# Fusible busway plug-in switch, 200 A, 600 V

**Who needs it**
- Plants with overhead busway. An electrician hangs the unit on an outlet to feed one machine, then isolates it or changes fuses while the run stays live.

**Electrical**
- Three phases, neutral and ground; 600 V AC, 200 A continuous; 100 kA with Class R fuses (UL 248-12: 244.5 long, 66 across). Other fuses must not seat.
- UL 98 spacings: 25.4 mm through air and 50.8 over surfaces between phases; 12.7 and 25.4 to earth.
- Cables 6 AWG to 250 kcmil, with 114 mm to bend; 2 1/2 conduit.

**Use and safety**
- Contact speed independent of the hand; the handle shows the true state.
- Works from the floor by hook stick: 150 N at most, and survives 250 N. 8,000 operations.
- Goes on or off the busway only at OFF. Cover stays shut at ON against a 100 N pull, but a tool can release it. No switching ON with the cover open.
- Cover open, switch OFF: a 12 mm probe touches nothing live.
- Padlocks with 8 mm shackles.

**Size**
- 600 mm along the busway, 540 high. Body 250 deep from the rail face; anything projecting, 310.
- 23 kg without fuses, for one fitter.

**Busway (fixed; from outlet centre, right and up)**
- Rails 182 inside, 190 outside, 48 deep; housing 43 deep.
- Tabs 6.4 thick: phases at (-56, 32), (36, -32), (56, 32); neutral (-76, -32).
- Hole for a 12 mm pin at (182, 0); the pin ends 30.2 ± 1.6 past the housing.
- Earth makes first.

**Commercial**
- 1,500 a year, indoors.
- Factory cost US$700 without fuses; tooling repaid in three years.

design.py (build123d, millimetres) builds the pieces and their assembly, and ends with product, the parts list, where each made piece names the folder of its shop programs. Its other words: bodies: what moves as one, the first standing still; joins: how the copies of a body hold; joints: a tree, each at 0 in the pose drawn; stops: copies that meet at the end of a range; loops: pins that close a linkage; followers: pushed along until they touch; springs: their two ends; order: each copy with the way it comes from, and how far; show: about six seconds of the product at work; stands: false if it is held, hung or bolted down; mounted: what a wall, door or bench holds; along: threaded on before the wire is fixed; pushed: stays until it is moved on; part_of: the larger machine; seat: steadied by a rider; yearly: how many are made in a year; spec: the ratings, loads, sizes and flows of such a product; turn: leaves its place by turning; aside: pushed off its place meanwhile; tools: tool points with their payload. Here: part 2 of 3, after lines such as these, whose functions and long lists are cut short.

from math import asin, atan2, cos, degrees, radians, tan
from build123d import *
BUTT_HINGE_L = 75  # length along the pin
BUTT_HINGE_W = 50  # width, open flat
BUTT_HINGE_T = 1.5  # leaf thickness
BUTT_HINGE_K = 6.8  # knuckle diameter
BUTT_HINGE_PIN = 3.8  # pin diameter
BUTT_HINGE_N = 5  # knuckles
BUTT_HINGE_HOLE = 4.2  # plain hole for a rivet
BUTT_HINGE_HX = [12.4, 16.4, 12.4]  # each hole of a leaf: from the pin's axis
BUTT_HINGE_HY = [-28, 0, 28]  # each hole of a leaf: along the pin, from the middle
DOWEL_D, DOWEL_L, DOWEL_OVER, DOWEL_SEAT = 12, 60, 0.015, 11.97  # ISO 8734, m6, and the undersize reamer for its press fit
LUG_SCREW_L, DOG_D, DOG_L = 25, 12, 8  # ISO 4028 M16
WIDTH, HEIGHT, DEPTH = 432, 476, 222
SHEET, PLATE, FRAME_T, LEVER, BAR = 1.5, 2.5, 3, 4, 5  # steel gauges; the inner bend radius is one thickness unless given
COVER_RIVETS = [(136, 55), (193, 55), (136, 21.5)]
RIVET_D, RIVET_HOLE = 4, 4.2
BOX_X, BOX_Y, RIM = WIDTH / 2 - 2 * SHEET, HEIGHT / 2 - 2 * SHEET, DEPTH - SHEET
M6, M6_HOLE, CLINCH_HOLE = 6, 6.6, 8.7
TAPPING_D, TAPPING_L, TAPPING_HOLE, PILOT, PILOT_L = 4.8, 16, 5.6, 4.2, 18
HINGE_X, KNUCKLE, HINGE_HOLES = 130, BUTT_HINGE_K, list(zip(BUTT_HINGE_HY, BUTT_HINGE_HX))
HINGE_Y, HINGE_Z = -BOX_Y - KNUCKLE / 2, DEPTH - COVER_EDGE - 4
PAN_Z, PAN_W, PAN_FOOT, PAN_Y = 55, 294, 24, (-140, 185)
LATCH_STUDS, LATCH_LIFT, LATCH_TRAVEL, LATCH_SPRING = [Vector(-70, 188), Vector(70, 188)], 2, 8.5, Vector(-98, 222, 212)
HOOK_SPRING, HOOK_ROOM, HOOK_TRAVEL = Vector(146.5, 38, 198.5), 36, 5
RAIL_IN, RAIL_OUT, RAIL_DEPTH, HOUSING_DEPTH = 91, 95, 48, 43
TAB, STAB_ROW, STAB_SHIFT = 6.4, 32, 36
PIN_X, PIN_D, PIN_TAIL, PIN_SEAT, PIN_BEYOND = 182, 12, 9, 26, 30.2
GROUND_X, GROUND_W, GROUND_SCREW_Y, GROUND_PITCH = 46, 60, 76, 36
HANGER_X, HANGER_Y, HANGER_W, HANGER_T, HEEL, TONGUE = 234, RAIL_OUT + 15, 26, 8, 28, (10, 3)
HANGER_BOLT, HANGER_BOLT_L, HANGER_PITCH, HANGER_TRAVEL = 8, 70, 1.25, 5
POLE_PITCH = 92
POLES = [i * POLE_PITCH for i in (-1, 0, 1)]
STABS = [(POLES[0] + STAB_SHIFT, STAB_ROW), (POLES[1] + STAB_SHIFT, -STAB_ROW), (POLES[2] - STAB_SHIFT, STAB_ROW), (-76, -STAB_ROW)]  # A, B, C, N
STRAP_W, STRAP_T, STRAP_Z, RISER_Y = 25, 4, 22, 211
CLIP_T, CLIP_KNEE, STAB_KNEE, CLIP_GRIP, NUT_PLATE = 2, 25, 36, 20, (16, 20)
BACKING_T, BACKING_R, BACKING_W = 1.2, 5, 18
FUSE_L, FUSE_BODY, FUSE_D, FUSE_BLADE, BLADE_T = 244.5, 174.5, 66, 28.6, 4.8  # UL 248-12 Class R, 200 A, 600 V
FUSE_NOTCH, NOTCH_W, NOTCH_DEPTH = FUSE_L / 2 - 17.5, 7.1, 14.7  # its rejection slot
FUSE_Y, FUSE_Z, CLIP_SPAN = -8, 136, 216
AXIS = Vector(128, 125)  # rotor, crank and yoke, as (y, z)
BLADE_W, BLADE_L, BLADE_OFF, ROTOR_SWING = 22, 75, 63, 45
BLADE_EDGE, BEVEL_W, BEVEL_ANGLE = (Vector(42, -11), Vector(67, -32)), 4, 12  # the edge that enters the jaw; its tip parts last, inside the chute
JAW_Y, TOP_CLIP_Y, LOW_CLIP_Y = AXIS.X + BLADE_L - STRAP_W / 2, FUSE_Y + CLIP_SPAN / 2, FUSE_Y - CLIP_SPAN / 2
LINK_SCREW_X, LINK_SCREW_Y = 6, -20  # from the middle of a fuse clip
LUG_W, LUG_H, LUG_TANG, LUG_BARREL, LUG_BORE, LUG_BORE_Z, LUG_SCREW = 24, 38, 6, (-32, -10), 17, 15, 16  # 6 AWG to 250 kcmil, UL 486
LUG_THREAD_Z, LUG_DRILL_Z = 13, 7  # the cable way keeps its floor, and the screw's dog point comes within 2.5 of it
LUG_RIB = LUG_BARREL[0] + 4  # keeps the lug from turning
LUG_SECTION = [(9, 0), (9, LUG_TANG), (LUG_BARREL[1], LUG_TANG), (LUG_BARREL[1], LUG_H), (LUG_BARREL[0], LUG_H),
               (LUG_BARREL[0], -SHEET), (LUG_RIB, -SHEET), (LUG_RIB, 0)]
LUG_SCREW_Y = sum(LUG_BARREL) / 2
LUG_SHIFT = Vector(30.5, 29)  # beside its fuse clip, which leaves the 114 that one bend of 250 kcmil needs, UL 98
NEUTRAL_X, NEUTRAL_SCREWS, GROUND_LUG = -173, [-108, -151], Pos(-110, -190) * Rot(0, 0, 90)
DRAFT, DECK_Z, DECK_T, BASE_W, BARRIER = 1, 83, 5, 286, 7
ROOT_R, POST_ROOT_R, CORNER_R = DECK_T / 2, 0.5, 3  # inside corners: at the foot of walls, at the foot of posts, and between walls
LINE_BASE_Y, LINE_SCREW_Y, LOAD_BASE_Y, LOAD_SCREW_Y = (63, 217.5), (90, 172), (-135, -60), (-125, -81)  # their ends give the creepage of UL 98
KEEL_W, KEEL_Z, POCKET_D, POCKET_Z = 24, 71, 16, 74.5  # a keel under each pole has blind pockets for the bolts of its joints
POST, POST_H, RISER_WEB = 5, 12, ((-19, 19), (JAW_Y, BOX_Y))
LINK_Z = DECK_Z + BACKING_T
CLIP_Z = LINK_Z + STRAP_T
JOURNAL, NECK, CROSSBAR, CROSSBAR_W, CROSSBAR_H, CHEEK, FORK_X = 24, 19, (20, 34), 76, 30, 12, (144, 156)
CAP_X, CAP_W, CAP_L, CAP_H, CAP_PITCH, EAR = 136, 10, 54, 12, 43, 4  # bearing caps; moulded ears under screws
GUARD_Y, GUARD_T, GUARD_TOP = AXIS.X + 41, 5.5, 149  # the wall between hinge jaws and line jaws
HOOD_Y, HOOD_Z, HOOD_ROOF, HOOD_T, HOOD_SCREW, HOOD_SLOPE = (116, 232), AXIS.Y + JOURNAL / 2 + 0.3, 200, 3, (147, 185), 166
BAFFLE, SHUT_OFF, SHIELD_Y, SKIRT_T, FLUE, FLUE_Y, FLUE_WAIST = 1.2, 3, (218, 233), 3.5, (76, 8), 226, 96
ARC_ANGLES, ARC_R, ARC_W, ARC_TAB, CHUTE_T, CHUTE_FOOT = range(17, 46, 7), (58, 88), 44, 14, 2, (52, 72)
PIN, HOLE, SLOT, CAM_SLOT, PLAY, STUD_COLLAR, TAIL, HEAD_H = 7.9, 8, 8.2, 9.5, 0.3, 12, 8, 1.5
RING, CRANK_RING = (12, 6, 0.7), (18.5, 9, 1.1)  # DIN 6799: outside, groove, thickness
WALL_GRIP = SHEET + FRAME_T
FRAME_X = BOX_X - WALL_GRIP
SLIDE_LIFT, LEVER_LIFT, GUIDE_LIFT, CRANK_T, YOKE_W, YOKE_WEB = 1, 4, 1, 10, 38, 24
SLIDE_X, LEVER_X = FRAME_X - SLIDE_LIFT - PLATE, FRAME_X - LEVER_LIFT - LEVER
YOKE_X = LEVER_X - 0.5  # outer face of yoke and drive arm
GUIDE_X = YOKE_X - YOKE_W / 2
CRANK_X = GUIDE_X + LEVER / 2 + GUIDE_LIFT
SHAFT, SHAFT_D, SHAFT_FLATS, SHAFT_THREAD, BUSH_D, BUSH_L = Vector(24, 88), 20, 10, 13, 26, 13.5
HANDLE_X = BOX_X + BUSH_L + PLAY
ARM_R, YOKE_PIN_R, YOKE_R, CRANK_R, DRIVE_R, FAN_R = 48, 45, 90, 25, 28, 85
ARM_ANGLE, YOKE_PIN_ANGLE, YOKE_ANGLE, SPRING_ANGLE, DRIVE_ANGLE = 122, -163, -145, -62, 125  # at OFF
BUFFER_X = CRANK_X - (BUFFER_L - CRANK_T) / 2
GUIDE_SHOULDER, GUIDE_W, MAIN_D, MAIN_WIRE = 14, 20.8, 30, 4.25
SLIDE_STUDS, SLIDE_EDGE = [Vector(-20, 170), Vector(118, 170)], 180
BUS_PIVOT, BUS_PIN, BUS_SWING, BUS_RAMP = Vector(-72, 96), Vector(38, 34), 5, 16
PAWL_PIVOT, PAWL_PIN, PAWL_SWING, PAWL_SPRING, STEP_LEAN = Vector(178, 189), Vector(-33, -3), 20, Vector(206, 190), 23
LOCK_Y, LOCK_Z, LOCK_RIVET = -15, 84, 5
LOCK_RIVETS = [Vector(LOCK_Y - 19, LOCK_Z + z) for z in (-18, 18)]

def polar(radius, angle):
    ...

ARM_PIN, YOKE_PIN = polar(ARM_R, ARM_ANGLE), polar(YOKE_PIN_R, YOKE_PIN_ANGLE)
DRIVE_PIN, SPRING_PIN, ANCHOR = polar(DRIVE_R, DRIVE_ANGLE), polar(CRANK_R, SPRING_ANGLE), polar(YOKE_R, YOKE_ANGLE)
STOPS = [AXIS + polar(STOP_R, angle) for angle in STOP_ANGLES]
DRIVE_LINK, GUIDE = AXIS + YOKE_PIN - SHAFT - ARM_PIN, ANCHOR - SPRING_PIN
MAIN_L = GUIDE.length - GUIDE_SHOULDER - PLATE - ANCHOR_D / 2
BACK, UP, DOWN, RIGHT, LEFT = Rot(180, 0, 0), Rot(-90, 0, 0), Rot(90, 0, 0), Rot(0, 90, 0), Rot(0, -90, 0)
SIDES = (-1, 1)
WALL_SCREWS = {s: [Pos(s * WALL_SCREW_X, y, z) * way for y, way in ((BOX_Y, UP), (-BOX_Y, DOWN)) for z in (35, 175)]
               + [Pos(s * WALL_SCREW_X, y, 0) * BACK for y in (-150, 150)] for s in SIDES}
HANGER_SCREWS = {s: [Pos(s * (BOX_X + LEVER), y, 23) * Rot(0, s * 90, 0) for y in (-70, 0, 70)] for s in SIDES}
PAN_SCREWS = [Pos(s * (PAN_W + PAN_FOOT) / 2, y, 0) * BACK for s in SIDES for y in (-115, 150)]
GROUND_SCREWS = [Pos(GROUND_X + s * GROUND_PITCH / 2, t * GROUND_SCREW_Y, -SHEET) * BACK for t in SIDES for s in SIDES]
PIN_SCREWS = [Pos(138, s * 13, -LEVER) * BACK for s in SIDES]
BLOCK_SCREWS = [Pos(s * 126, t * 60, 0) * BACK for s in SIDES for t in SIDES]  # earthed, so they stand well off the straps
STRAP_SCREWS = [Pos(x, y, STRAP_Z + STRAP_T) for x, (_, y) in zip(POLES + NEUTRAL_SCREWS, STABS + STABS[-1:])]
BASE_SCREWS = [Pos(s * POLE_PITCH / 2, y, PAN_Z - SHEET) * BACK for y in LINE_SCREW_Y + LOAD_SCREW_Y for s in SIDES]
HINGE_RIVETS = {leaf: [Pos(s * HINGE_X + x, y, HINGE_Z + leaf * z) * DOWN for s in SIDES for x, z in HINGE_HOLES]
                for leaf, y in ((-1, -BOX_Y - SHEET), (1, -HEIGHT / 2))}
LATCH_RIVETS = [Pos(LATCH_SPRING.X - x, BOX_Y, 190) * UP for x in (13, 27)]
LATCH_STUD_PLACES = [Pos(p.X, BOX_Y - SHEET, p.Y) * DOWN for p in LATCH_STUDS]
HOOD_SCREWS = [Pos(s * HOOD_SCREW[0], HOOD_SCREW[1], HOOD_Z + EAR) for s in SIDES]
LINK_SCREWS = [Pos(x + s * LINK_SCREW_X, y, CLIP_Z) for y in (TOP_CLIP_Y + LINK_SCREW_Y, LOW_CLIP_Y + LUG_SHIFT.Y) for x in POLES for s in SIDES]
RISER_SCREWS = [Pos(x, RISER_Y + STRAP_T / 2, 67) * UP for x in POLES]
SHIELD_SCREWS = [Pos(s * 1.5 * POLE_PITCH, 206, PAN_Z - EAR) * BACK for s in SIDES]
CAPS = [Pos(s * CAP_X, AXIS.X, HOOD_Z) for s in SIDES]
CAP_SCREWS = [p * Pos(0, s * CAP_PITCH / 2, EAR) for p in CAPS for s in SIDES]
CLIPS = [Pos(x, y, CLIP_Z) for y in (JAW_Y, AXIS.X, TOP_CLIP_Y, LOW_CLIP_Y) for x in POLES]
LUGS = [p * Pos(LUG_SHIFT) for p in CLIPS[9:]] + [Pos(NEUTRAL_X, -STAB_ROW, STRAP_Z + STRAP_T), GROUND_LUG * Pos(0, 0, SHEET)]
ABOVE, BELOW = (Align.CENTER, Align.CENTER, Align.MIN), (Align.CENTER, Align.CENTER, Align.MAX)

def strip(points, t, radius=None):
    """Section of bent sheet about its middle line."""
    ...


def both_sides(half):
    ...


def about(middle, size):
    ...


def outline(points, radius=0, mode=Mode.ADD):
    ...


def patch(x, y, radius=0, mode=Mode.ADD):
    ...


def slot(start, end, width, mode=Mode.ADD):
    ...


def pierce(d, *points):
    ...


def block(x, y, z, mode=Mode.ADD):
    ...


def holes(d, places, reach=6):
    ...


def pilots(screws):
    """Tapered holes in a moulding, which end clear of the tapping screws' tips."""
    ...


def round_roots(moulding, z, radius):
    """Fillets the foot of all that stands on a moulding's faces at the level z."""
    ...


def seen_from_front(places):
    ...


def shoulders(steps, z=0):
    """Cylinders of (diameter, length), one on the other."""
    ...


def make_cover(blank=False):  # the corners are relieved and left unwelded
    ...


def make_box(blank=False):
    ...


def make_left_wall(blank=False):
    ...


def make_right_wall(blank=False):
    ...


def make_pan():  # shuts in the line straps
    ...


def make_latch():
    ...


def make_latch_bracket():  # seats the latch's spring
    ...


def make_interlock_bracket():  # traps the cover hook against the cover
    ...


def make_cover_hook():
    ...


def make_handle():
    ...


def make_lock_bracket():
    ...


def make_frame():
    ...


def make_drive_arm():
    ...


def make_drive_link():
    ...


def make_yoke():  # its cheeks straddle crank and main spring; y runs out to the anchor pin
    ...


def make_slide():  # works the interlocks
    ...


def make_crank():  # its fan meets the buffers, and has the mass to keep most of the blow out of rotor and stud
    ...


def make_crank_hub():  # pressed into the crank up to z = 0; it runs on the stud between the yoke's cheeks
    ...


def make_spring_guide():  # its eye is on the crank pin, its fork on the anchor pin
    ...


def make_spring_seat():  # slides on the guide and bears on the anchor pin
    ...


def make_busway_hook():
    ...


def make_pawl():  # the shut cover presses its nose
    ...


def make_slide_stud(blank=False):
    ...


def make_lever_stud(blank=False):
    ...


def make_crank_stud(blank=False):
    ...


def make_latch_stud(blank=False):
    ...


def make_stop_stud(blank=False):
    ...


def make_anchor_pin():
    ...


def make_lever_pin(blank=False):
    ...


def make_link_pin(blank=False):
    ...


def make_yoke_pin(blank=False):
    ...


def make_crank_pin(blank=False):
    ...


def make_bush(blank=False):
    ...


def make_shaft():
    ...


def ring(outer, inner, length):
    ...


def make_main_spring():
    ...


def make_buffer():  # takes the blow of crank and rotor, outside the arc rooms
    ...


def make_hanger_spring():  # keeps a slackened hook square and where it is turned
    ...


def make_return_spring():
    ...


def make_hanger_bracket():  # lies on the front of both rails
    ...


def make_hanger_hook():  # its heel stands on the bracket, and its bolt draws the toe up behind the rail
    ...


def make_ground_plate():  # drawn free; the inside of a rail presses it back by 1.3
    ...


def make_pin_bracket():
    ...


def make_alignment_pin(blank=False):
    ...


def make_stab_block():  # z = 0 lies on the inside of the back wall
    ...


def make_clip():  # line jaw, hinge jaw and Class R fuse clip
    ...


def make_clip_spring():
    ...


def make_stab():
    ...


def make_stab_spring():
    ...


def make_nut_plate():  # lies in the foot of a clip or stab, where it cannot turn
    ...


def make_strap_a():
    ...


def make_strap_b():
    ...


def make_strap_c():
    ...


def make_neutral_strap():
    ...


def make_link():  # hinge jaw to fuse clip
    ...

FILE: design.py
def make_load_link():  # fuse clip to lug
    x, y, half = LUG_SHIFT.X, LUG_SHIFT.Y, STRAP_W / 2
    edge = x + LUG_W / 2 - PLAY  # clear of the barrier's root
    with BuildPart() as link:
        with BuildSketch():
            outline([(-half, -half), (half, -half), (half, y - half), (x - 10, y - half), (x - 10, y + LUG_RIB + PLAY),
                     (edge, y + LUG_RIB + PLAY), (edge, y + half), (-half, y + half)], 2)
            pierce(M6_HOLE, (0, 0))
            pierce(CLINCH_HOLE, LUG_SHIFT)
            pierce(TAPPING_HOLE, *[(s * LINK_SCREW_X, y) for s in SIDES])
        extrude(amount=STRAP_T)
    return link.part


def make_rejection_key():  # the nut of its clip; its tongue stops an unslotted blade in the clip's mouth, above the grip
    tongue, top = CLIP_SPAN / 2 - FUSE_NOTCH, FUSE_Z - FUSE_BLADE / 2 + NOTCH_DEPTH - 1 - CLIP_Z - CLIP_T
    toe, heel, knee = Vector(-NUT_PLATE[1] / 2, LEVER / 2), Vector(17, LEVER / 2), Vector(tongue, 25)
    waist = heel + (knee - heel) * 0.65
    with BuildPart() as key:
        for points, width in (([toe, heel, waist], 2 * LEVER), ([waist, knee, Vector(tongue, top)], LEVER)):
            with BuildSketch(Plane.YZ):
                add(strip(points, LEVER))
            extrude(amount=width / 2, both=True)
        block((-NUT_PLATE[0] / 2, NUT_PLATE[0] / 2), (toe.X, M6 / 2), (0, LEVER))
        holes(M6, [(0, 0)])
    return key.part


def make_lug():
    with BuildPart() as lug:
        with BuildSketch(Plane.YZ):
            outline(LUG_SECTION)
        extrude(amount=LUG_W / 2, both=True)
        holes(LUG_BORE, [Pos(0, LUG_SCREW_Y, LUG_BORE_Z) * UP], LUG_H)
        holes(LUG_SCREW, [(0, LUG_SCREW_Y, LUG_H)], LUG_H - LUG_THREAD_Z)
        with BuildSketch(Plane.XZ.offset(-LUG_SCREW_Y)):  # the tap drill's run-out
            outline([(0, LUG_H), (0, LUG_DRILL_Z), (LUG_SCREW / 2 - 1, LUG_DRILL_Z + 2.55), (LUG_SCREW / 2 - 1, LUG_H)])
        revolve(axis=Axis((0, LUG_SCREW_Y, 0), (0, 0, 1)), mode=Mode.SUBTRACT)
        holes(M6_HOLE, [(0, 0)], LUG_H)
    return lug.part


def blade_blank():  # lies flat, with its hinge at the origin
    with BuildPart() as blade:
        with BuildSketch() as shape:
            outline([(0, -BLADE_W / 2), *BLADE_EDGE, (BLADE_L - 3, 0), (BLADE_L - 15, BLADE_W / 2), (0, BLADE_W / 2)])
            fillet(shape.vertices().sort_by(Axis.X)[-3:], 2)
            Circle(BLADE_W / 2)
            pierce(5, (sum(CROSSBAR) / 2, 0))  # the rotor's resin keys through it
        extrude(amount=BLADE_T / 2, both=True)
    return blade.part


def make_blade():
    root, tip = BLADE_EDGE
    with BuildPart() as blade:
        add(blade_blank())
        with BuildSketch(Plane(root, (0, 0, 1), root - tip)):  # bevels that spread the jaw
            for s in SIDES:
                outline([(s * BLADE_T / 2, BEVEL_W), (s * BLADE_T / 2, -BEVEL_W), (s * (BLADE_T / 2 - 2 * BEVEL_W * tan(radians(BEVEL_ANGLE))), -BEVEL_W)][::s])
        extrude(amount=BLADE_L, dir=(tip - root).normalized(), mode=Mode.SUBTRACT)
    return blade.part


# ================================================================ Insulation
def hollows(span, keel, webs):
    """The room round the keel under each pole of a base, which keeps its live screws clear of the pan."""
    with BuildPart() as rooms:
        with BuildSketch(Plane.XY.offset(PAN_Z)) as floors:
            with GridLocations(POLE_PITCH, 0, 3, 1):
                patch((-POLE_PITCH / 2 + DECK_T, POLE_PITCH / 2 - DECK_T), (span[0] + DECK_T, span[1] - DECK_T))
                for web in webs:
                    patch(*web, mode=Mode.SUBTRACT)
            fillet(floors.vertices(), 4)
        extrude(amount=DECK_Z - DECK_T - PAN_Z, taper=DRAFT)
        with BuildSketch(Plane.XY.offset(DECK_Z)) as keels:
            with GridLocations(POLE_PITCH, 0, 3, 1):
                for x, y in keel:
                    patch(x, y)
            fillet(keels.vertices(), CORNER_R)
        extrude(amount=KEEL_Z - DECK_Z, taper=DRAFT, mode=Mode.SUBTRACT)
        fillet(rooms.edges().filter_by_position(Axis.Z, KEEL_Z - 0.1, DECK_Z), ROOT_R)
    return rooms.part


def plinth(span, keel, pad, clips, webs=(), walls=(), ears=(), sockets=()):
    """What both bases have: deck, phase barriers, and for each pole a keel, a pad for its link and seats for its clips."""
    with BuildPart() as base:
        block((-BASE_W, BASE_W), (-HEIGHT, HEIGHT), (PAN_Z, DECK_Z))  # deck and barriers, trimmed to the outline further on
        with BuildSketch(Plane.XY.offset(PAN_Z)):
            with GridLocations(POLE_PITCH, 0, 4, 1):
                RectangleRounded(BARRIER, HEIGHT, 2)
            for x, y in walls:
                patch(x, y, 2)
            offset(amount=CORNER_R)  # out and back, which rounds the inside corners
            offset(amount=-CORNER_R)
        extrude(amount=HOOD_Z - PAN_Z, taper=DRAFT)
        round_roots(base, DECK_Z, ROOT_R)
        with BuildSketch(Plane.XY.offset(PAN_Z)) as plan:
            for x, y in [((-BASE_W / 2, BASE_W / 2), span), *ears]:
                patch(x, y)
            fillet(plan.vertices(), CORNER_R)
        extrude(amount=HOOD_Z - PAN_Z, taper=DRAFT, mode=Mode.INTERSECT)
        add(hollows(span, keel, webs), mode=Mode.SUBTRACT)
        with BuildSketch(Plane.XY.offset(DECK_Z)):  # four posts hold each clip's foot square, and its spring between them
            with Locations(*seen_from_front(clips)), GridLocations(STRAP_W + POST, BACKING_W + POST + 1, 2, 2):
                Rectangle(POST - 0.1, POST)
            for x, y in sockets:
                patch(x, y, CORNER_R)
        extrude(amount=POST_H, taper=DRAFT / 2)
        round_roots(base, DECK_Z, POST_ROOT_R)
        with BuildSketch(Plane.XY.offset(DECK_Z)):
            with GridLocations(POLE_PITCH, 0, 3, 1):
                for x, y in pad:
                    patch(x, y, 1)
        extrude(amount=BACKING_T, taper=DRAFT)
    return base.part


def pocket_pin():
    with BuildPart() as pin:
        Cone(POCKET_D / 2 - 0.2, POCKET_D / 2, LINK_Z - POCKET_Z, align=ABOVE)
        fillet(pin.edges().sort_by(Axis.Z)[0], ROOT_R)
    return pin.part


def pockets(places):
    with Locations(*[(x, y, POCKET_Z) for x, y in seen_from_front(places)]):
        add(pocket_pin(), mode=Mode.SUBTRACT)


def line_moulding():
    foot, across, riser = [AXIS.X + u for u in CHUTE_FOOT], (-KEEL_W / 2, KEEL_W / 2), RISER_Y - STRAP_T / 2
    guard = (about(0, 3 * POLE_PITCH), about(GUARD_Y, GUARD_T))  # before the line jaws
    pedestals = [(about(x, CAP_W + 3), about(y, CAP_L + 3)) for x, y in seen_from_front(CAPS)]  # for the bearing caps
    posts, ears = ([(about(s * (HOOD_SCREW[0] - 1.5), 16 + rim), about(HOOD_SCREW[1], 13 + rim)) for s in SIDES] for rim in (0, 3))  # for the arc cover
    sockets, slits = ([(about(x + s * (ARC_W + CHUTE_T) / 2, CHUTE_T + 2 * rim), (foot[0] - rim, foot[1] + rim)) for x in POLES for s in SIDES]
                      for rim in (3.2, 0.2))  # for the chute sides
    with BuildPart() as base:
        add(plinth(LINE_BASE_Y, keel=[(across, (LINE_BASE_Y[0], riser))], pad=[(across, about(TOP_CLIP_Y + LINK_SCREW_Y, 14))],
                   clips=CLIPS[:9], webs=[RISER_WEB], walls=[guard, *pedestals, *posts], ears=ears, sockets=sockets))
        with BuildSketch(Plane.XY.offset(PAN_Z)):  # the barriers run on into the line shield
            with GridLocations(POLE_PITCH, 0, 4, 1):
                patch(about(0, BARRIER), (riser, SHIELD_Y[0] + 5), 2)
        extrude(amount=HOOD_Z - PAN_Z, taper=DRAFT)
        for z, y in ((PAN_Z, riser), (LINK_Z - STRAP_T, riser - 3)):  # notches for the risers and their bends
            with BuildSketch(Plane.XY.offset(z)):
                with GridLocations(POLE_PITCH, 0, 3, 1):
                    patch([s * (STRAP_W / 2 + PLAY) for s in SIDES], (y, BOX_Y))
            extrude(amount=DECK_Z - z, taper=-DRAFT / 2, mode=Mode.SUBTRACT)
        with BuildPart():  # the guard rises between the arc cover's baffles
            with BuildSketch(Plane.XY.offset(PAN_Z)):
                patch(*guard)
            extrude(amount=GUARD_TOP - PAN_Z, taper=DRAFT)
            split(bisect_by=Plane.XY.offset(HOOD_Z))
            with BuildSketch(Plane.XZ):
                with GridLocations(POLE_PITCH, 0, 4, 1):
                    outline(both_sides([(4, HOOD_Z), (4.6, GUARD_TOP)]))
            extrude(amount=BOX_Y, both=True, mode=Mode.SUBTRACT)
        with BuildSketch(Plane.XZ.offset(-GUARD_Y)):  # its slots for the blades
            with GridLocations(POLE_PITCH, 0, 3, 1):
                outline(both_sides([(4, AXIS.Y - 8), (4.7, GUARD_TOP + 2 * ROOT_R)]), ROOT_R)
        extrude(amount=GUARD_T, both=True, mode=Mode.SUBTRACT)
        for x, d, reach in ((0, NECK + 1, POLE_PITCH), *[(s * CAP_X, JOURNAL + 0.4, CAP_W) for s in SIDES]):  # rotor seats
            with BuildSketch(Plane.YZ.offset(x)):
                slot(AXIS, AXIS + Vector(0, JOURNAL), d)
            extrude(amount=reach, both=True, mode=Mode.SUBTRACT)
        with BuildSketch(Plane.XY.offset(DECK_Z)):
            for x, y in slits:
                patch(x, y)
        extrude(amount=POST_H, taper=-DRAFT, mode=Mode.SUBTRACT)
        pockets(CLIPS[:9])
        pilots(BASE_SCREWS[:4] + LINK_SCREWS[:6] + HOOD_SCREWS + CAP_SCREWS + SHIELD_SCREWS)
    return base.part


def make_line_base():
    with BuildPart() as base:
        add(line_moulding())
        holes(PILOT, RISER_SCREWS, PILOT_L)
        with Locations(*RISER_SCREWS), Locations((0, 0, -PILOT_L)):  # the drill's point
            Cone(0, PILOT / 2, 0.3 * PILOT, align=BELOW, mode=Mode.SUBTRACT)
    return base.part


def make_load_base():
    half, row, barrier = KEEL_W / 2, LOW_CLIP_Y + LUG_SHIFT.Y, POLE_PITCH / 2
    with BuildPart() as base:
        add(plinth(LOAD_BASE_Y, clips=CLIPS[9:], keel=[((-half, half), LOAD_BASE_Y), ((-half, barrier), (row - half, LOAD_BASE_Y[1]))],
                   pad=[((-half, barrier), (row - half, row + half)), ((LUG_SHIFT.X - 10, barrier), (row + LUG_RIB, row))]))
        pockets(CLIPS[9:] + LUGS[:3])
        pilots(BASE_SCREWS[4:] + LINK_SCREWS[6:])
    return base.part


def make_line_shield():  # shuts in risers and line jaws; a flue for each pole leads its arc gas to the back of the box
    end, sole = PAN_W / 2 + 1.5, PAN_Z - EAR
    with BuildPart() as shield:
        with BuildSketch(Plane.XY.offset(PAN_Z)):
            patch((-end, end), SHIELD_Y)
        extrude(amount=HOOD_Z - 0.5 - PAN_Z, taper=DRAFT / 2)
        with BuildSketch(Plane.XY.offset(PAN_Z)):  # grooves for the phase barriers
            with GridLocations(POLE_PITCH, 0, 4, 1):
                patch(about(0, BARRIER + 1), about(SHIELD_Y[0], 12), 2)
        extrude(amount=HOOD_Z - PAN_Z, taper=-DRAFT / 2, mode=Mode.SUBTRACT)
        with BuildSketch(Plane.XY.offset(PAN_Z)):  # sole, with an ear for each screw
            x, y = seen_from_front(SHIELD_SCREWS)[1]
            patch((-end, end), (y - 13, SHIELD_Y[1]))
            patch((9 - x, x - 9), (PAN_Y[1], SHIELD_Y[0]), mode=Mode.SUBTRACT)
        extrude(amount=-EAR, taper=DRAFT / 2)
        with BuildSketch(Plane.XY.offset(PAN_Z)) as plan:  # skirt, and fins that reach to the pan
            patch((-end, end), (SHIELD_Y[0], SHIELD_Y[0] + SKIRT_T))
            with Locations(*[(s * x, 0) for s in SIDES for x in (POLE_PITCH / 2, end - SKIRT_T / 2)]):
                patch(about(0, SKIRT_T), (PAN_Y[1] + 1, SHIELD_Y[0]))
            fillet(plan.vertices().group_by(Axis.Y)[1], CORNER_R)
        skirt = extrude(amount=4 - PAN_Z, taper=DRAFT / 2)
        fillet(shield.edges().filter_by_position(Axis.Z, sole - 0.01, sole + 0.01).filter_by(lambda edge: skirt.is_inside(edge @ 0.5, 0.01)), EAR / 2)
        holes(TAPPING_HOLE, SHIELD_SCREWS)
        with BuildSketch(Pos(0, FLUE_Y, FLUE_WAIST)):
            with GridLocations(POLE_PITCH, 0, 3, 1):
                RectangleRounded(*FLUE, 2)
        extrude(amount=FLUE_WAIST - sole + EAR, both=True, taper=-DRAFT / 2, mode=Mode.SUBTRACT)
    return shield.part


def make_bearing_cap():  # z = 0 lies on its pedestal
    with BuildPart() as cap:
        for width, length, rise in ((CAP_W, CAP_L, EAR), (CAP_W - 0.5, JOURNAL + 8, CAP_H), (CAP_W - 0.5, JOURNAL, -7)):
            with BuildSketch():
                RectangleRounded(width, length, 1)
                pierce(TAPPING_HOLE, *[(0, s * CAP_PITCH / 2) for s in SIDES])
            extrude(amount=rise, taper=DRAFT)
        holes(JOURNAL + 0.4, [Pos(0, 0, AXIS.Y - HOOD_Z) * RIGHT])
    return cap.part


def journal_core(side):
    with BuildPart() as core:
        with Locations(Pos(side * (POLE_PITCH + (CROSSBAR_W - CHEEK) / 2), 0) * Rot(0, side * 90, 0)):
            Cone(4.5, 5.7, 70, align=ABOVE)
    return core.part


def rotor_body():  # a crank for each pole; the blades run along y
    half, pin, width = CROSSBAR_W / 2, polar(DRIVE_R, DRIVE_ANGLE - BLADE_OFF), DOWEL_D / 2 + 0.1
    with BuildPart() as rotor:
        with BuildSketch():
            with GridLocations(POLE_PITCH, 0, 3, 1):
                patch((-half, half), (-JOURNAL / 2 - 1, CROSSBAR[1]))
                patch((CHEEK - half, half - CHEEK), (-JOURNAL, CROSSBAR[0]), 10, Mode.SUBTRACT)
        extrude(amount=CROSSBAR_H / 2, both=True, taper=DRAFT)
        with BuildSketch(Plane.YZ):  # the cheeks slope down to the journals
            outline([(-14, -7), (0, -13), (CROSSBAR[0], -CROSSBAR_H / 2), (40, -20), (40, 20), (CROSSBAR[0], CROSSBAR_H / 2), (0, 13), (-14, 7)])
        extrude(amount=BASE_W, both=True, mode=Mode.INTERSECT)
        with BuildPart():  # fork for the drive pin
            with BuildSketch():
                patch(FORK_X, (-50, 50))
            extrude(amount=40, both=True, taper=DRAFT)
            with BuildSketch(Plane.YZ):
                outline([(-15, 0), (-10, -14), (12, -14), (pin.X + 26, 0), (pin.X + 21, pin.Y + 8), (pin.X - 21, pin.Y + 8)])
                with Locations(pin):
                    outline(both_sides([(width, -8.5), (width + 0.3, 14)]), 5, Mode.SUBTRACT)
            extrude(amount=BASE_W, mode=Mode.INTERSECT)
        for start, end, d in ((-CAP_X - 6, POLES[0] - half, JOURNAL), (POLES[0] + half, -half, NECK), (half, POLES[2] - half, NECK), (POLES[2] + half, FORK_X[0], JOURNAL)):
            with Locations(Pos(start - 1, 0) * RIGHT):
                Cylinder(d / 2, end - start + 2, align=ABOVE)
        add([journal_core(s) for s in SIDES], mode=Mode.SUBTRACT)
    return rotor.part


def make_rotor():
    with BuildPart() as rotor:
        add(rotor_body())
        with GridLocations(POLE_PITCH, 0, 3, 1):
            add(Plane.YZ * make_blade(), mode=Mode.SUBTRACT)
    return rotor.part


def make_arc_plate(blank=False):  # x runs out from the rotor's axis; the tabs are staked over the chute's sides
    with BuildPart() as plate:
        with BuildSketch():
            patch(ARC_R, (-ARC_W / 2, ARC_W / 2), 1)
            with Locations((sum(ARC_R) / 2, 0)):
                if blank:
                    RectangleRounded(ARC_TAB, ARC_W + 2 * CHUTE_T + 4.6, 0.8)
                else:
                    Rectangle(ARC_TAB, ARC_W + 2 * CHUTE_T)
                    with GridLocations(0, ARC_W + 2 * CHUTE_T + 2, 1, 2):
                        Rectangle(ARC_TAB + 2, 2)
            outline([(ARC_R[0] - 5, -8), (BLADE_L + 2, -4), (BLADE_L + 2, 4), (ARC_R[0] - 5, 8)], 2, Mode.SUBTRACT)
        extrude(amount=SHEET / 2, both=True)
    return plate.part


def make_chute_side():
    deck, roof = DECK_Z - AXIS.Y, HOOD_ROOF - AXIS.Y - 0.5
    with BuildPart() as side:
        with BuildSketch(Plane.YZ):
            outline([(CHUTE_FOOT[0], deck), (CHUTE_FOOT[1], deck), (CHUTE_FOOT[1], -10), (ARC_R[1], 10), (ARC_R[1], 50), (64, roof), (36, roof), (36, 45), (CHUTE_FOOT[0], 10)], 1)
            with Locations(*[Pos(polar(sum(ARC_R) / 2, a)) * Rot(0, 0, a) for a in ARC_ANGLES]):
                Rectangle(ARC_TAB + PLAY, SHEET + PLAY, mode=Mode.SUBTRACT)
        extrude(amount=CHUTE_T / 2, both=True)
    return side.part


def hood_slope(inset=0):
    split(bisect_by=Plane((0, HOOD_Y[1], HOOD_SLOPE), z_dir=(0, 1, 1)).offset(-inset), keep=Keep.BOTTOM)


def hood_outside():
    with BuildPart() as outside:
        with BuildSketch(Plane.XY.offset(HOOD_Z)):
            patch([s * ((3 * POLE_PITCH - BAFFLE) / 2 + HOOD_T) for s in SIDES], HOOD_Y, 2 + HOOD_T)
        extrude(amount=HOOD_ROOF + HOOD_T - HOOD_Z, taper=DRAFT)
        fillet(outside.edges().group_by(Axis.Z)[-1], HOOD_T)
        hood_slope()
    return outside.part


def hood_openings():
    with BuildPart() as openings:
        with BuildSketch(Plane.XY.offset(HOOD_Z)):  # room for the hinge jaws and the rotor's cheeks
            with Locations((0, HOOD_Y[0] + HOOD_T / 2)), GridLocations(POLE_PITCH, 0, 3, 1):
                Rectangle(CROSSBAR_W + 4, 4 * HOOD_T)
        extrude(amount=8, taper=SHUT_OFF)
        with BuildSketch(Plane.XY.offset(HOOD_Z)):  # room for the bearing caps
            with Locations(*seen_from_front(CAPS)):
                Rectangle(CAP_W + 4, CAP_L + 3)
        extrude(amount=CAP_H + 1, taper=SHUT_OFF)
    return openings.part


def make_arc_cover():  # shuts each pole's arc room, holds the chutes down and turns their gas back into the flues
    with BuildPart() as hood:
        add(hood_outside())
        with BuildSketch(Plane.XY.offset(HOOD_Z)):
            with Locations((0, HOOD_SCREW[1])):
                RectangleRounded(2 * HOOD_SCREW[0] + 12, 24, 3)
            pierce(TAPPING_HOLE, *seen_from_front(HOOD_SCREWS))
        extrude(amount=EAR, taper=DRAFT)
        with BuildPart(mode=Mode.SUBTRACT) as rooms:  # one for each pole, with baffles between
            with BuildSketch(Plane.XY.offset(HOOD_Z)):
                with GridLocations(POLE_PITCH, 0, 3, 1):
                    patch([s * (POLE_PITCH - BAFFLE) / 2 for s in SIDES], (HOOD_Y[0] + HOOD_T, HOOD_Y[1] - HOOD_T), 2.2)
            extrude(amount=HOOD_ROOF - HOOD_Z, taper=DRAFT)
            hood_slope(HOOD_T)
            fillet(rooms.faces().filter_by(lambda face: face.normal_at().Z > 0.5).edges(), 0.8)
        add(hood_openings(), mode=Mode.SUBTRACT)
    return hood.part


# ================================================================ Bought parts
def make_fuse():
    with BuildPart() as fuse:
        with BuildSketch(Plane.YZ):
            RectangleRounded(FUSE_L, FUSE_BLADE, 2)
            with Locations((-FUSE_NOTCH, -FUSE_BLADE / 2)):
                SlotOverall(2 * NOTCH_DEPTH, NOTCH_W, rotation=90, mode=Mode.SUBTRACT)
        extrude(amount=BLADE_T / 2, both=True)
        with Locations(UP):
            Cylinder(FUSE_D / 2 - 1, FUSE_BODY)
            with Locations(*[(0, 0, s * (FUSE_BODY - 25) / 2) for s in SIDES]):
                Cylinder(FUSE_D / 2, 25)
    return fuse.part


def butt_hinge_helper(side, knuckles):
    pitch = BUTT_HINGE_L / BUTT_HINGE_N
    leaf_w = BUTT_HINGE_W / 2 - BUTT_HINGE_K / 2 - 0.2
    with BuildPart() as leaf:
        with Locations((side * (BUTT_HINGE_W - leaf_w) / 2, 0, BUTT_HINGE_T / 2)):
            Box(leaf_w, BUTT_HINGE_L, BUTT_HINGE_T)
        fillet(leaf.edges().filter_by(Axis.Z).group_by(Axis.X)[-1 if side > 0 else 0], BUTT_HINGE_T / 2)
        for k in knuckles:
            y = -BUTT_HINGE_L / 2 + (k + 0.5) * pitch
            wide = pitch - 0.15 * (0 < k < BUTT_HINGE_N - 1)  # play between the knuckles
            with Locations((side * (BUTT_HINGE_K / 4 + 0.1), y, BUTT_HINGE_T / 2)):
                Box(BUTT_HINGE_K / 2 + 0.2, wide, BUTT_HINGE_T)
            with Locations(Location((0, y, BUTT_HINGE_K / 2), (90, 0, 0))):
                Cylinder(BUTT_HINGE_K / 2, wide)
        with Locations(*[(side * x, y, BUTT_HINGE_T) for x, y in zip(BUTT_HINGE_HX, BUTT_HINGE_HY)]):
            Hole(BUTT_HINGE_HOLE / 2)
    return leaf.part


def make_butt_hinge_fixed_leaf():
    with BuildPart() as leaf:
        add(butt_hinge_helper(-1, range(0, BUTT_HINGE_N, 2)))
        with Locations(Location((0, -BUTT_HINGE_L / 2, BUTT_HINGE_K / 2), (90, 0, 0)), Location((0, BUTT_HINGE_L / 2, BUTT_HINGE_K / 2), (90, 0, 0))):
            Cylinder(BUTT_HINGE_PIN / 2 + 0.12, 0.8, mode=Mode.SUBTRACT)
        with Locations(Location((0, 0, BUTT_HINGE_K / 2), (90, 0, 0))):
            Cylinder(BUTT_HINGE_PIN / 2, BUTT_HINGE_L)  # the pin, pressed tight in this leaf
    return leaf.part


def make_butt_hinge_moving_leaf():
    with BuildPart() as leaf:
        add(butt_hinge_helper(1, range(1, BUTT_HINGE_N, 2)))
        with Locations(Location((0, 0, BUTT_HINGE_K / 2), (90, 0, 0))):
            Cylinder(BUTT_HINGE_PIN / 2 + 0.03, BUTT_HINGE_L, mode=Mode.SUBTRACT)
    return leaf.part


def make_hex_screw(d, length, flats, head, washer_d, washer_t):
    with BuildPart() as screw:
        shoulders([(d, length), (washer_d, washer_t)], -length)
        chamfer(screw.edges().sort_by(Axis.Z)[0], 0.6)
        with BuildSketch():
            RegularPolygon(flats / 2, 6, major_radius=False)
        extrude(amount=head)
    return screw.part


def make_nut():
    with BuildPart() as nut:
        with BuildSketch():
            RegularPolygon(5, 6, major_radius=False)
        extrude(amount=5.2)
        Hole(M6 / 2)
    return nut.part


def make_tapping_screw():
    with BuildPart() as screw:
        shoulders([(TAPPING_D, TAPPING_L), (9.1, 3.9)], -TAPPING_L)
        chamfer(screw.edges().sort_by(Axis.Z)[0], 1.8)
        fillet(screw.edges().sort_by(Axis.Z)[-1], 1.8)
        with Locations(Pos(0, 0, 4), Pos(0, 0, 4) * Rot(0, 0, 90)):
            Box(4.8, 1, 4, mode=Mode.SUBTRACT)
    return screw.part


def make_set_screw():
    with BuildPart() as screw:
        shoulders([(DOG_D, DOG_L), (LUG_SCREW, LUG_SCREW_L - DOG_L)], -LUG_SCREW_L)
        with BuildSketch():
            RegularPolygon(4, 6, major_radius=False)
        extrude(amount=-7.8, mode=Mode.SUBTRACT)
    return screw.part


def make_rivet(grip, d=RIVET_D):
    with BuildPart() as rivet:
        with BuildSketch(Plane.XZ):
            with Locations((0, -d / 3)):
                Circle(0.93 * d)
            patch((0, d), (0, d), mode=Mode.INTERSECT)
        revolve(axis=Axis.Z)
        mirror(about=Plane.XY.offset(-grip / 2))
        Cylinder(d / 2, grip, align=BELOW)
    return rivet.part


def make_retaining_ring(size=RING):
    outside, groove, t = size
    with BuildPart() as clip_ring:
        add(ring(*size))
        block((0, outside), (-0.42 * groove, 0.42 * groove), (0, t), Mode.SUBTRACT)
    return clip_ring.part


def make_clinch_nut():
    with BuildPart() as nut:
        shoulders([(CLINCH_HOLE, 0.9), (11, 4)], -0.9)
        Hole(M6 / 2)
    return nut.part


def make_drive_pin():  # turns the rotor with one end, and meets the slide's kicker with the other
    with BuildPart() as pin:
        Cylinder((DOWEL_D + DOWEL_OVER) / 2, DOWEL_L, align=ABOVE)
        chamfer(pin.edges().filter_by(GeomType.CIRCLE), 0.5)
    return pin.part


# ================================================================ Assembly
def on_wall(x, place):
    return Pos(x, place.X, place.Y)


STAND = Pos(0, DEPTH, BOX_Y + KNUCKLE) * Rot(90, 0, 0)
STAB_PLACES = [Pos(x, y, STRAP_Z) * BACK * Rot(0, 0, 90) for x, y in STABS]
GUIDE_PLACE = on_wall(GUIDE_X, AXIS + SPRING_PIN) * Rot(degrees(atan2(GUIDE.Y, GUIDE.X)), 0, 0)
MAIN_PLACE = GUIDE_PLACE * Pos(0, GUIDE_SHOULDER) * UP
RETURN_PLACES = [Pos(LATCH_SPRING) * RIGHT, Pos(HOOK_SPRING) * RIGHT, on_wall(LEVER_X + LEVER / 2, PAWL_SPRING)]
HANGERS = [Pos(s * HANGER_X, t * HANGER_Y) * Rot(0, 0, 90 - t * 90) for s in SIDES for t in SIDES]
HINGES = [Plane((s * HINGE_X, -BOX_Y, HINGE_Z), (0, 0, 1), (0, -1, 0)).location for s in SIDES]
CASE_SCREWS = [(p, grip) for places, grip in ((WALL_SCREWS[-1] + WALL_SCREWS[1], SHEET), (HANGER_SCREWS[-1] + HANGER_SCREWS[1], LEVER),
                                              (PAN_SCREWS + GROUND_SCREWS, SHEET), (PIN_SCREWS, LEVER)) for p in places]
WASHER_T, SHORT, LONG = 1.3, 12, 20  # M6 screws with captive conical washers

if __name__ == "__main__":
    jaw, jaw_spring, stab, stab_spring, lug = make_clip(), make_clip_spring(), make_stab(), make_stab_spring(), make_lug()
    arc_plate, chute_side, nut, tapping, rivet = make_arc_plate(), make_chute_side(), make_nut(), make_tapping_screw(), make_rivet(2 * SHEET)
    short, long = (make_hex_screw(M6, length - WASHER_T, 10, 5.3, 14, WASHER_T) for length in (SHORT, LONG))
    ringed = [(SLIDE_X, SLIDE_STUDS[0]), (SLIDE_X, SLIDE_STUDS[1]), (LEVER_X, BUS_PIVOT), (LEVER_X, PAWL_PIVOT), (GUIDE_X - LEVER / 2, AXIS + SPRING_PIN)]
    heavy_ringed = [(YOKE_X - YOKE_W - PLAY, AXIS + ANCHOR), (YOKE_X - YOKE_W - PLAY, AXIS), *[(BUFFER_X, p) for p in STOPS]]
    assembly = Compound(children=[
        Pos() * make_box(),  # Box-1
        Pos() * make_left_wall(),  # Left wall-1
        Pos() * make_right_wall(),  # Right wall-1
        Pos() * make_pan(),  # Pan-1
        Pos() * make_cover(),  # Cover-1
        *[p * make_butt_hinge_fixed_leaf() for p in HINGES],  # Hinge box leaf
        *[p * make_butt_hinge_moving_leaf() for p in HINGES],  # Hinge cover leaf
        Pos() * make_latch(),  # Latch-1
        Pos() * make_latch_bracket(),  # Latch bracket-1
        *[p * make_latch_stud() for p in LATCH_STUD_PLACES],  # Latch stud
        Pos() * make_interlock_bracket(),  # Interlock bracket-1
        Pos() * make_cover_hook(),  # Cover hook-1
        *[p * make_return_spring() for p in RETURN_PLACES],  # Return spring
        Pos() * make_frame(),  # Frame-1
        on_wall(BOX_X, SHAFT) * RIGHT * make_bush(),  # Bush-1
        on_wall(YOKE_X - LEVER + 0.2, SHAFT) * RIGHT * make_shaft(),  # Shaft-1
        on_wall(HANDLE_X, SHAFT) * make_handle(),  # Handle-1
        Pos() * make_lock_bracket(),  # Lock bracket-1
        on_wall(YOKE_X - LEVER, SHAFT) * make_drive_arm(),  # Drive arm-1
        on_wall(YOKE_X, SHAFT + ARM_PIN) * RIGHT * make_link_pin(),  # Link pin-1
        on_wall(LEVER_X, SHAFT + ARM_PIN) * make_drive_link(),  # Drive link-1
        on_wall(GUIDE_X, AXIS) * Rot(YOKE_ANGLE, 0, 0) * make_yoke(),  # Yoke-1
        on_wall(YOKE_X, AXIS + YOKE_PIN) * RIGHT * make_yoke_pin(),  # Yoke pin-1
        on_wall(YOKE_X, AXIS + ANCHOR) * LEFT * make_anchor_pin(),  # Anchor pin-1
        Pos(SLIDE_X, 0) * make_slide(),  # Slide-1
        on_wall(LEVER_X, BUS_PIVOT) * make_busway_hook(),  # Busway hook-1
        on_wall(LEVER_X, PAWL_PIVOT) * make_pawl(),  # Pawl-1
        *[on_wall(LEVER_X + LEVER, p) * RIGHT * make_lever_pin() for p in (BUS_PIVOT + BUS_PIN, PAWL_PIVOT + PAWL_PIN)],  # Lever pin
        on_wall(CRANK_X, AXIS) * make_crank(),  # Crank-1
        on_wall(CRANK_X, AXIS) * RIGHT * make_crank_hub(),  # Crank hub-1
        on_wall(FRAME_X - 0.8, AXIS + DRIVE_PIN) * LEFT * make_drive_pin(),  # Drive pin-1
        on_wall(CRANK_X, AXIS + SPRING_PIN) * LEFT * make_crank_pin(),  # Crank pin-1
        GUIDE_PLACE * make_spring_guide(),  # Spring guide-1
        MAIN_PLACE * make_main_spring(),  # Main spring-1
        MAIN_PLACE * Pos(0, 0, MAIN_L) * make_spring_seat(),  # Spring seat-1
        *[on_wall(FRAME_X, p) * LEFT * make_slide_stud() for p in SLIDE_STUDS],  # Slide stud
        *[on_wall(FRAME_X, p) * LEFT * make_lever_stud() for p in (BUS_PIVOT, PAWL_PIVOT)],  # Lever stud

        on_wall(FRAME_X, AXIS) * LEFT * make_crank_stud(),  # Crank stud-1
        *[on_wall(FRAME_X, p) * LEFT * make_stop_stud() for p in STOPS],  # Stop stud
        *[on_wall(BUFFER_X, p) * RIGHT * make_buffer() for p in STOPS],  # Buffer
        *[on_wall(x - PLAY, p) * LEFT * make_retaining_ring() for x, p in ringed],  # Retaining ring
        *[p * Pos(0, 0, LATCH_LIFT + PLATE + PLAY) * make_retaining_ring() for p in LATCH_STUD_PLACES],  # Retaining ring
        *[on_wall(x - PLAY, p) * LEFT * make_retaining_ring(CRANK_RING) for x, p in heavy_ringed],  # Crank ring
        *[Rot(0, 0, a) * make_hanger_bracket() for a in (180, 0)],  # Hanger bracket
        *[p * make_hanger_hook() for p in HANGERS],  # Hanger hook
        *[p * BACK * make_hanger_spring() for p in HANGERS],  # Hanger spring
        *[p * Pos(0, 0, LEVER) * make_hex_screw(HANGER_BOLT, HANGER_BOLT_L, 13, 8.1, 18, 1.8) for p in HANGERS],  # Hanger bolt
        *[Pos(GROUND_X, 0) * Rot(0, 0, a) * make_ground_plate() for a in (180, 0)],  # Ground plate
        Pos() * make_pin_bracket(),  # Pin bracket-1
        Pos(PIN_X, 0, -PIN_SEAT) * BACK * make_alignment_pin(),  # Alignment pin-1
        Pos(0, 0, SHEET) * make_stab_block(),  # Stab block-1
        *[p * stab for p in STAB_PLACES],  # Stab
        *[p * stab_spring for p in STAB_PLACES],  # Stab spring
        Pos() * make_strap_a(),  # Strap A-1
        Pos() * make_strap_b(),  # Strap B-1
        Pos() * make_strap_c(),  # Strap C-1
        Pos(0, -STAB_ROW, STRAP_Z) * make_neutral_strap(),  # Neutral strap-1
        Pos() * make_line_base(),  # Line base-1
        Pos() * make_load_base(),  # Load base-1
        Pos() * make_line_shield(),  # Line shield-1
        *[p * make_bearing_cap() for p in CAPS],  # Bearing cap
        *[p * jaw for p in CLIPS],  # Clip
        *[p * jaw_spring for p in CLIPS],  # Clip spring
        *[Pos(x, TOP_CLIP_Y, LINK_Z) * make_link() for x in POLES],  # Link
        *[Pos(x, LOW_CLIP_Y, LINK_Z) * make_load_link() for x in POLES],  # Load link
        *[p * Pos(0, 0, CLIP_T) * make_rejection_key() for p in CLIPS[9:]],  # Rejection key
        *[Pos(x, FUSE_Y, FUSE_Z) * make_fuse() for x in POLES],  # Fuse
        *[p * lug for p in LUGS],  # Lug
        *[p * Pos(0, LUG_SCREW_Y, LUG_H + 2) * make_set_screw() for p in LUGS],  # Lug screw
        on_wall(0, AXIS) * Rot(BLADE_OFF, 0, 0) * make_rotor(),  # Rotor-1
        *[on_wall(x, AXIS) * Rot(BLADE_OFF, 0, 0) * Plane.YZ.location * make_blade() for x in POLES],  # Blade
        *[on_wall(x, AXIS) * Rot(a, 0, 90) * arc_plate for x in POLES for a in ARC_ANGLES],  # Arc plate
        *[on_wall(x + s * (ARC_W + CHUTE_T) / 2, AXIS) * chute_side for x in POLES for s in SIDES],  # Chute side
        Pos() * make_arc_cover(),  # Arc cover-1
        *[p * Pos(0, 0, -STRAP_T - BACKING_T) * BACK * long for p in CLIPS + STAB_PLACES],  # Terminal bolt
        *[p * Pos(0, 0, LUG_TANG) * long for p in LUGS[:4]],  # Terminal bolt
        GROUND_LUG * BACK * long,  # Terminal bolt-21
        LUGS[4] * Pos(0, 0, LUG_TANG) * nut,  # Nut-1
        *[p * Pos(0, 0, CLIP_T) * make_nut_plate() for p in CLIPS[:9] + STAB_PLACES],  # Nut plate
        *[p * Pos(0, 0, -grip - SHEET) * BACK * make_clinch_nut() for p, grip in CASE_SCREWS],  # Clinch nut
        *[p * Pos(0, 0, -STRAP_T) * BACK * make_clinch_nut() for p in LUGS[:4]],  # Clinch nut
        *[p * short for p, _ in CASE_SCREWS],  # Screw
        on_wall(YOKE_X - LEVER, SHAFT) * LEFT * short,  # Screw-29
        on_wall(HANDLE_X + BAR, SHAFT) * RIGHT * short,  # Screw-30
        *[p * tapping for p in BASE_SCREWS + STRAP_SCREWS + BLOCK_SCREWS + HOOD_SCREWS + LINK_SCREWS + RISER_SCREWS + SHIELD_SCREWS + CAP_SCREWS],  # Tapping screw
        *[Pos(x, y, DEPTH) * rivet for x, y in COVER_RIVETS],  # Rivet
        *[p * rivet for p in HINGE_RIVETS[1] + LATCH_RIVETS + HINGE_RIVETS[-1]],  # Rivet
        *[on_wall(BOX_X + LEVER, p) * RIGHT * make_rivet(LEVER + WALL_GRIP, LOCK_RIVET) for p in LOCK_RIVETS],  # Long rivet
    ])
    assembly.locate(STAND)


# ================================================================ Product
def point(place):
    return list((STAND * place).position)


def some(name, first, last):
    return [f"{name}-{n}" for n in range(first, last + 1)]


def put(copies, way=None, travel=40):
    return {"put": [copies] if isinstance(copies, str) else copies} | ({"from": way, "travel": travel} if way else {})


def made(material, finish, *names, **more):
    return {name: {"folder": name.lower().replace(" ", "_"), "material": material, "finish": finish, **more} for name in names}


def screw(name, d, pitch, length, grams):
    return {"bought": name, "material": "steel, class 8.8", "finish": "zinc steel", "grams": grams,
            "threads": [{"male": True, "d": d, "pitch": pitch, "from": [0, 0, 0], "to": [0, 0, -length]}]}


def hinge(name, on, place, axis, swing, **more):
    return {"name": name, "type": "hinge", "on": on, "moves": name, "at": point(place), "axis": axis, "range": swing, **more}


def slide(name, on, place, axis, travel, **more):
    return hinge(name, on, place, axis, travel, **more) | {"type": "slide"}


def spring(copy, place, length, first, second):
    return {"copy": copy, "from": [first, point(place)], "to": [second, point(place * Pos(0, 0, length))]}


right, left, front, back, up, down = [1, 0, 0], [-1, 0, 0], [0, -1, 0], [0, 1, 0], [0, 0, 1], [0, 0, -1]
along_guide = [0, -GUIDE.normalized().Y, GUIDE.normalized().X]
across_yoke = [0, -ANCHOR.normalized().X, -ANCHOR.normalized().Y]
GREY, SLACKENED = "#7d8283 paint", 360 * HANGER_TRAVEL / HANGER_PITCH
CLINCHED = {"Left wall-1": some("Clinch nut", 1, 6) + some("Clinch nut", 13, 15), "Right wall-1": some("Clinch nut", 7, 12) + some("Clinch nut", 16, 18),
            "Pan-1": some("Clinch nut", 19, 22), "Box-1": some("Clinch nut", 23, 28),
            **{strap: [f"Clinch nut-{n}"] for n, strap in enumerate([*some("Load link", 1, 3), "Neutral strap-1"], 29)}}


def stab_steps(n, way):
    return [put(f"Stab spring-{n}", way), put(f"Stab-{n}", way), put(f"Nut plate-{9 + n}", way), put(f"Terminal bolt-{12 + n}", front)]


def clip_steps(n, way):
    """Each joint is bolted on the bench, metal to metal, with a gauge blade in the clip."""
    nut = put(f"Nut plate-{n}", way, 28) if n < 10 else put(f"Rejection key-{n - 9}", up)
    return [put(f"Clip spring-{n}", way), put(f"Clip-{n}", way), nut, put(f"Terminal bolt-{n}", back, 25)]


def lug_steps(n):
    return [put(f"Clinch nut-{28 + n}", back), put(f"Lug-{n}", front), put(f"Terminal bolt-{16 + n}", front, 60)]


def clinch_steps(wall, inside):
    nuts = CLINCHED[wall]
    return [put(wall), put(nuts[:2], down), put(nuts[2:4], up), put(nuts[4:6], front), put(nuts[6:], inside)]


def wall_screw_steps(first):
    return [put(some("Screw", first + 2 * i, first + 2 * i + 1), way) for i, way in enumerate((up, down, back))]


product = {
    "name": "Fusible busway plug, 200 A, 600 V",
    "yearly": 1500,
    "pieces": {
        **made("steel DC01", GREY, "Box", "Left wall", "Right wall", "Cover"),
        **made("structural steel S355", GREY, "Handle", "Cover hook", "Lock bracket"),
        **made("structural steel S355", "black paint", "Busway hook"),
        **made("galvanised steel DX51D", "zinc steel", "Pan"),
        **made("steel DC01", "zinc steel", "Latch bracket"),
        **made("steel DC01", "zinc steel", "Arc plate", set=True),
        **made("case-hardening steel 16MnCr5", "zinc steel", "Slide", "Anchor pin", "Spring seat"),
        **made("structural steel S355", "zinc steel", "Latch", "Interlock bracket", "Pin bracket", "Frame", "Pawl", "Crank", "Spring guide",
               "Yoke", "Drive link", "Hanger bracket", "Rejection key", "Nut plate"),
        **made("steel C45", "zinc steel", "Hanger hook", threads=[
            {"male": False, "d": HANGER_BOLT, "pitch": HANGER_PITCH, "from": [0, 0, -RAIL_DEPTH], "to": [0, 0, -RAIL_DEPTH - HANGER_T]}]),
        **made("structural steel S355", "zinc steel", "Latch stud", "Slide stud", "Lever stud", "Crank stud", "Stop stud",
               "Lever pin", "Link pin", "Yoke pin", "Crank pin", "Alignment pin", set=True),
        **made("phosphor bronze", "bronze", "Bush", set=True),
        **made("phosphor bronze", "bronze", "Crank hub"),
        **made("rubber PU", "#c9a227 plastic", "Buffer"),
        **made("alloy steel 42CrMo4", "zinc steel", "Shaft", "Drive arm"),
        **made("spring steel", "blackened steel", "Main spring", "Return spring", "Hanger spring", "Clip spring", "Stab spring"),
        **made("phosphor bronze", "tin", "Ground plate"),
        **made("copper ETP", "silver", "Stab", "Clip", "Blade"),
        **made("copper ETP", "#b5412f plastic", "Strap A", "Strap B", "Strap C"),
        **made("copper ETP", "tin", "Neutral strap", "Link", "Load link"),
        **made("aluminium 6061-T6", "tin", "Lug"),
        **made("BMC", "#8c2f23 plastic", "Stab block", "Line base", "Load base", "Line shield", "Bearing cap"),
        **made("BMC", "black plastic", "Rotor"),
        **made("GPO-3 laminate", "#b5412f plastic", "Chute side"),
        **made("PC V0", "clear", "Arc cover"),
        "Fuse": {"bought": "Class RK5 blade fuse 200 A 600 V, 244.5 x 66", "material": "fibreglass and copper", "finish": "#d9d2b8 plastic", "grams": 900},
        **{leaf: {"bought": "butt hinge 75 x 50 x 1.5, steel, 3 plain rivet holes a leaf, 16 kg a pair", "material": "zinc steel", "finish": "zinc steel", "grams": grams}
           for leaf, grams in (("Hinge box leaf", 34.3), ("Hinge cover leaf", 24.8))},
        "Screw": screw("hex screw M6 x 12 with captive conical spring washer, DIN 6900-5, 8.8", M6, 1, SHORT - WASHER_T, 6),
        "Terminal bolt": screw("hex screw M6 x 20 with captive conical spring washer, DIN 6900-5, 8.8", M6, 1, LONG - WASHER_T, 9),
        "Hanger bolt": screw("serrated hex flange bolt M8 x 70, class 8.8, zinc plated, DIN 6921", HANGER_BOLT, HANGER_PITCH, HANGER_BOLT_L, 34),
        "Nut": {"bought": "ISO4032 M6"},
        "Lug screw": screw("socket set screw M16 x 25 with dog point, ISO 4028", LUG_SCREW, 2, LUG_SCREW_L - DOG_L, 28),
        "Drive pin": {"bought": "hardened dowel pin 12 m6 x 60, steel, ISO 8734", "material": "hardened steel, 60 HRC", "finish": "ground steel", "grams": 53},
        "Tapping screw": {"bought": "TAPPING 4.8x16"},
        "Rivet": {"bought": "RIVET 4x3"},
        "Long rivet": {"bought": "RIVET 5x8.5"},
        "Retaining ring": {"bought": "DIN6799 6"},
        "Crank ring": {"bought": "DIN6799 9"},
        "Clinch nut": {"bought": "CLINCH M6"},
    },
    "bodies": {
        "box": ["Box-1"],
        "cover": ["Cover-1", "Interlock bracket-1", "Return spring-2", *some("Hinge cover leaf", 1, 2), *some("Rivet", 1, 9)],
        "cover hook": ["Cover hook-1"],
        "latch": ["Latch-1"],
        "handle": ["Handle-1", "Shaft-1", "Drive arm-1", "Link pin-1", "Screw-29", "Screw-30"],
        "slide": ["Slide-1"],
        "link": ["Drive link-1"],
        "yoke": ["Yoke-1", "Yoke pin-1", "Anchor pin-1", "Crank ring-1"],
        "crank": ["Crank-1", "Crank hub-1", "Drive pin-1", "Crank pin-1", "Retaining ring-5"],
        "guide": ["Spring guide-1"],
        "seat": ["Spring seat-1"],
        "rotor": ["Rotor-1", *some("Blade", 1, 3)],
        "busway hook": ["Busway hook-1", "Lever pin-1"],
        "pawl": ["Pawl-1", "Lever pin-2"],
        **{f"fuse {n}": [f"Fuse-{n}"] for n in (1, 2, 3)},
        **{f"bolt {n}": [f"Hanger bolt-{n}"] for n in (1, 2, 3, 4)},
        **{f"hanger {n}": [f"Hanger hook-{n}"] for n in (1, 2, 3, 4)},
    },
    "joins": [
        *[[copy, plate, "stake"] for plate in ("Frame-1", "Right wall-1")  # each is riveted through both
          for copy in (*some("Slide stud", 1, 2), *some("Lever stud", 1, 2), "Crank stud-1", *some("Stop stud", 1, 2), "Bush-1")],
        *[[pin, piece, "stake"] for pin, piece in (("Yoke pin-1", "Yoke-1"), ("Alignment pin-1", "Pin bracket-1"), ("Crank pin-1", "Crank-1"),
                                                   ("Link pin-1", "Drive arm-1"), ("Lever pin-1", "Busway hook-1"), ("Lever pin-2", "Pawl-1"))],
        *[[copy, "Crank-1", "press"] for copy in ("Crank hub-1", "Drive pin-1")],
        *[[copy, "Box-1", "stake"] for copy in some("Latch stud", 1, 2)],
        *[[nut, sheet, "press"] for sheet, nuts in CLINCHED.items() for nut in nuts],  # the sheet flows into each nut's undercut and serrations
        *[["Rotor-1", blade, "overmould"] for blade in some("Blade", 1, 3)],
        *[[plate, side, "stake"] for i in range(3) for plate in some("Arc plate", 5 * i + 1, 5 * i + 5) for side in some("Chute side", 2 * i + 1, 2 * i + 2)],
    ],
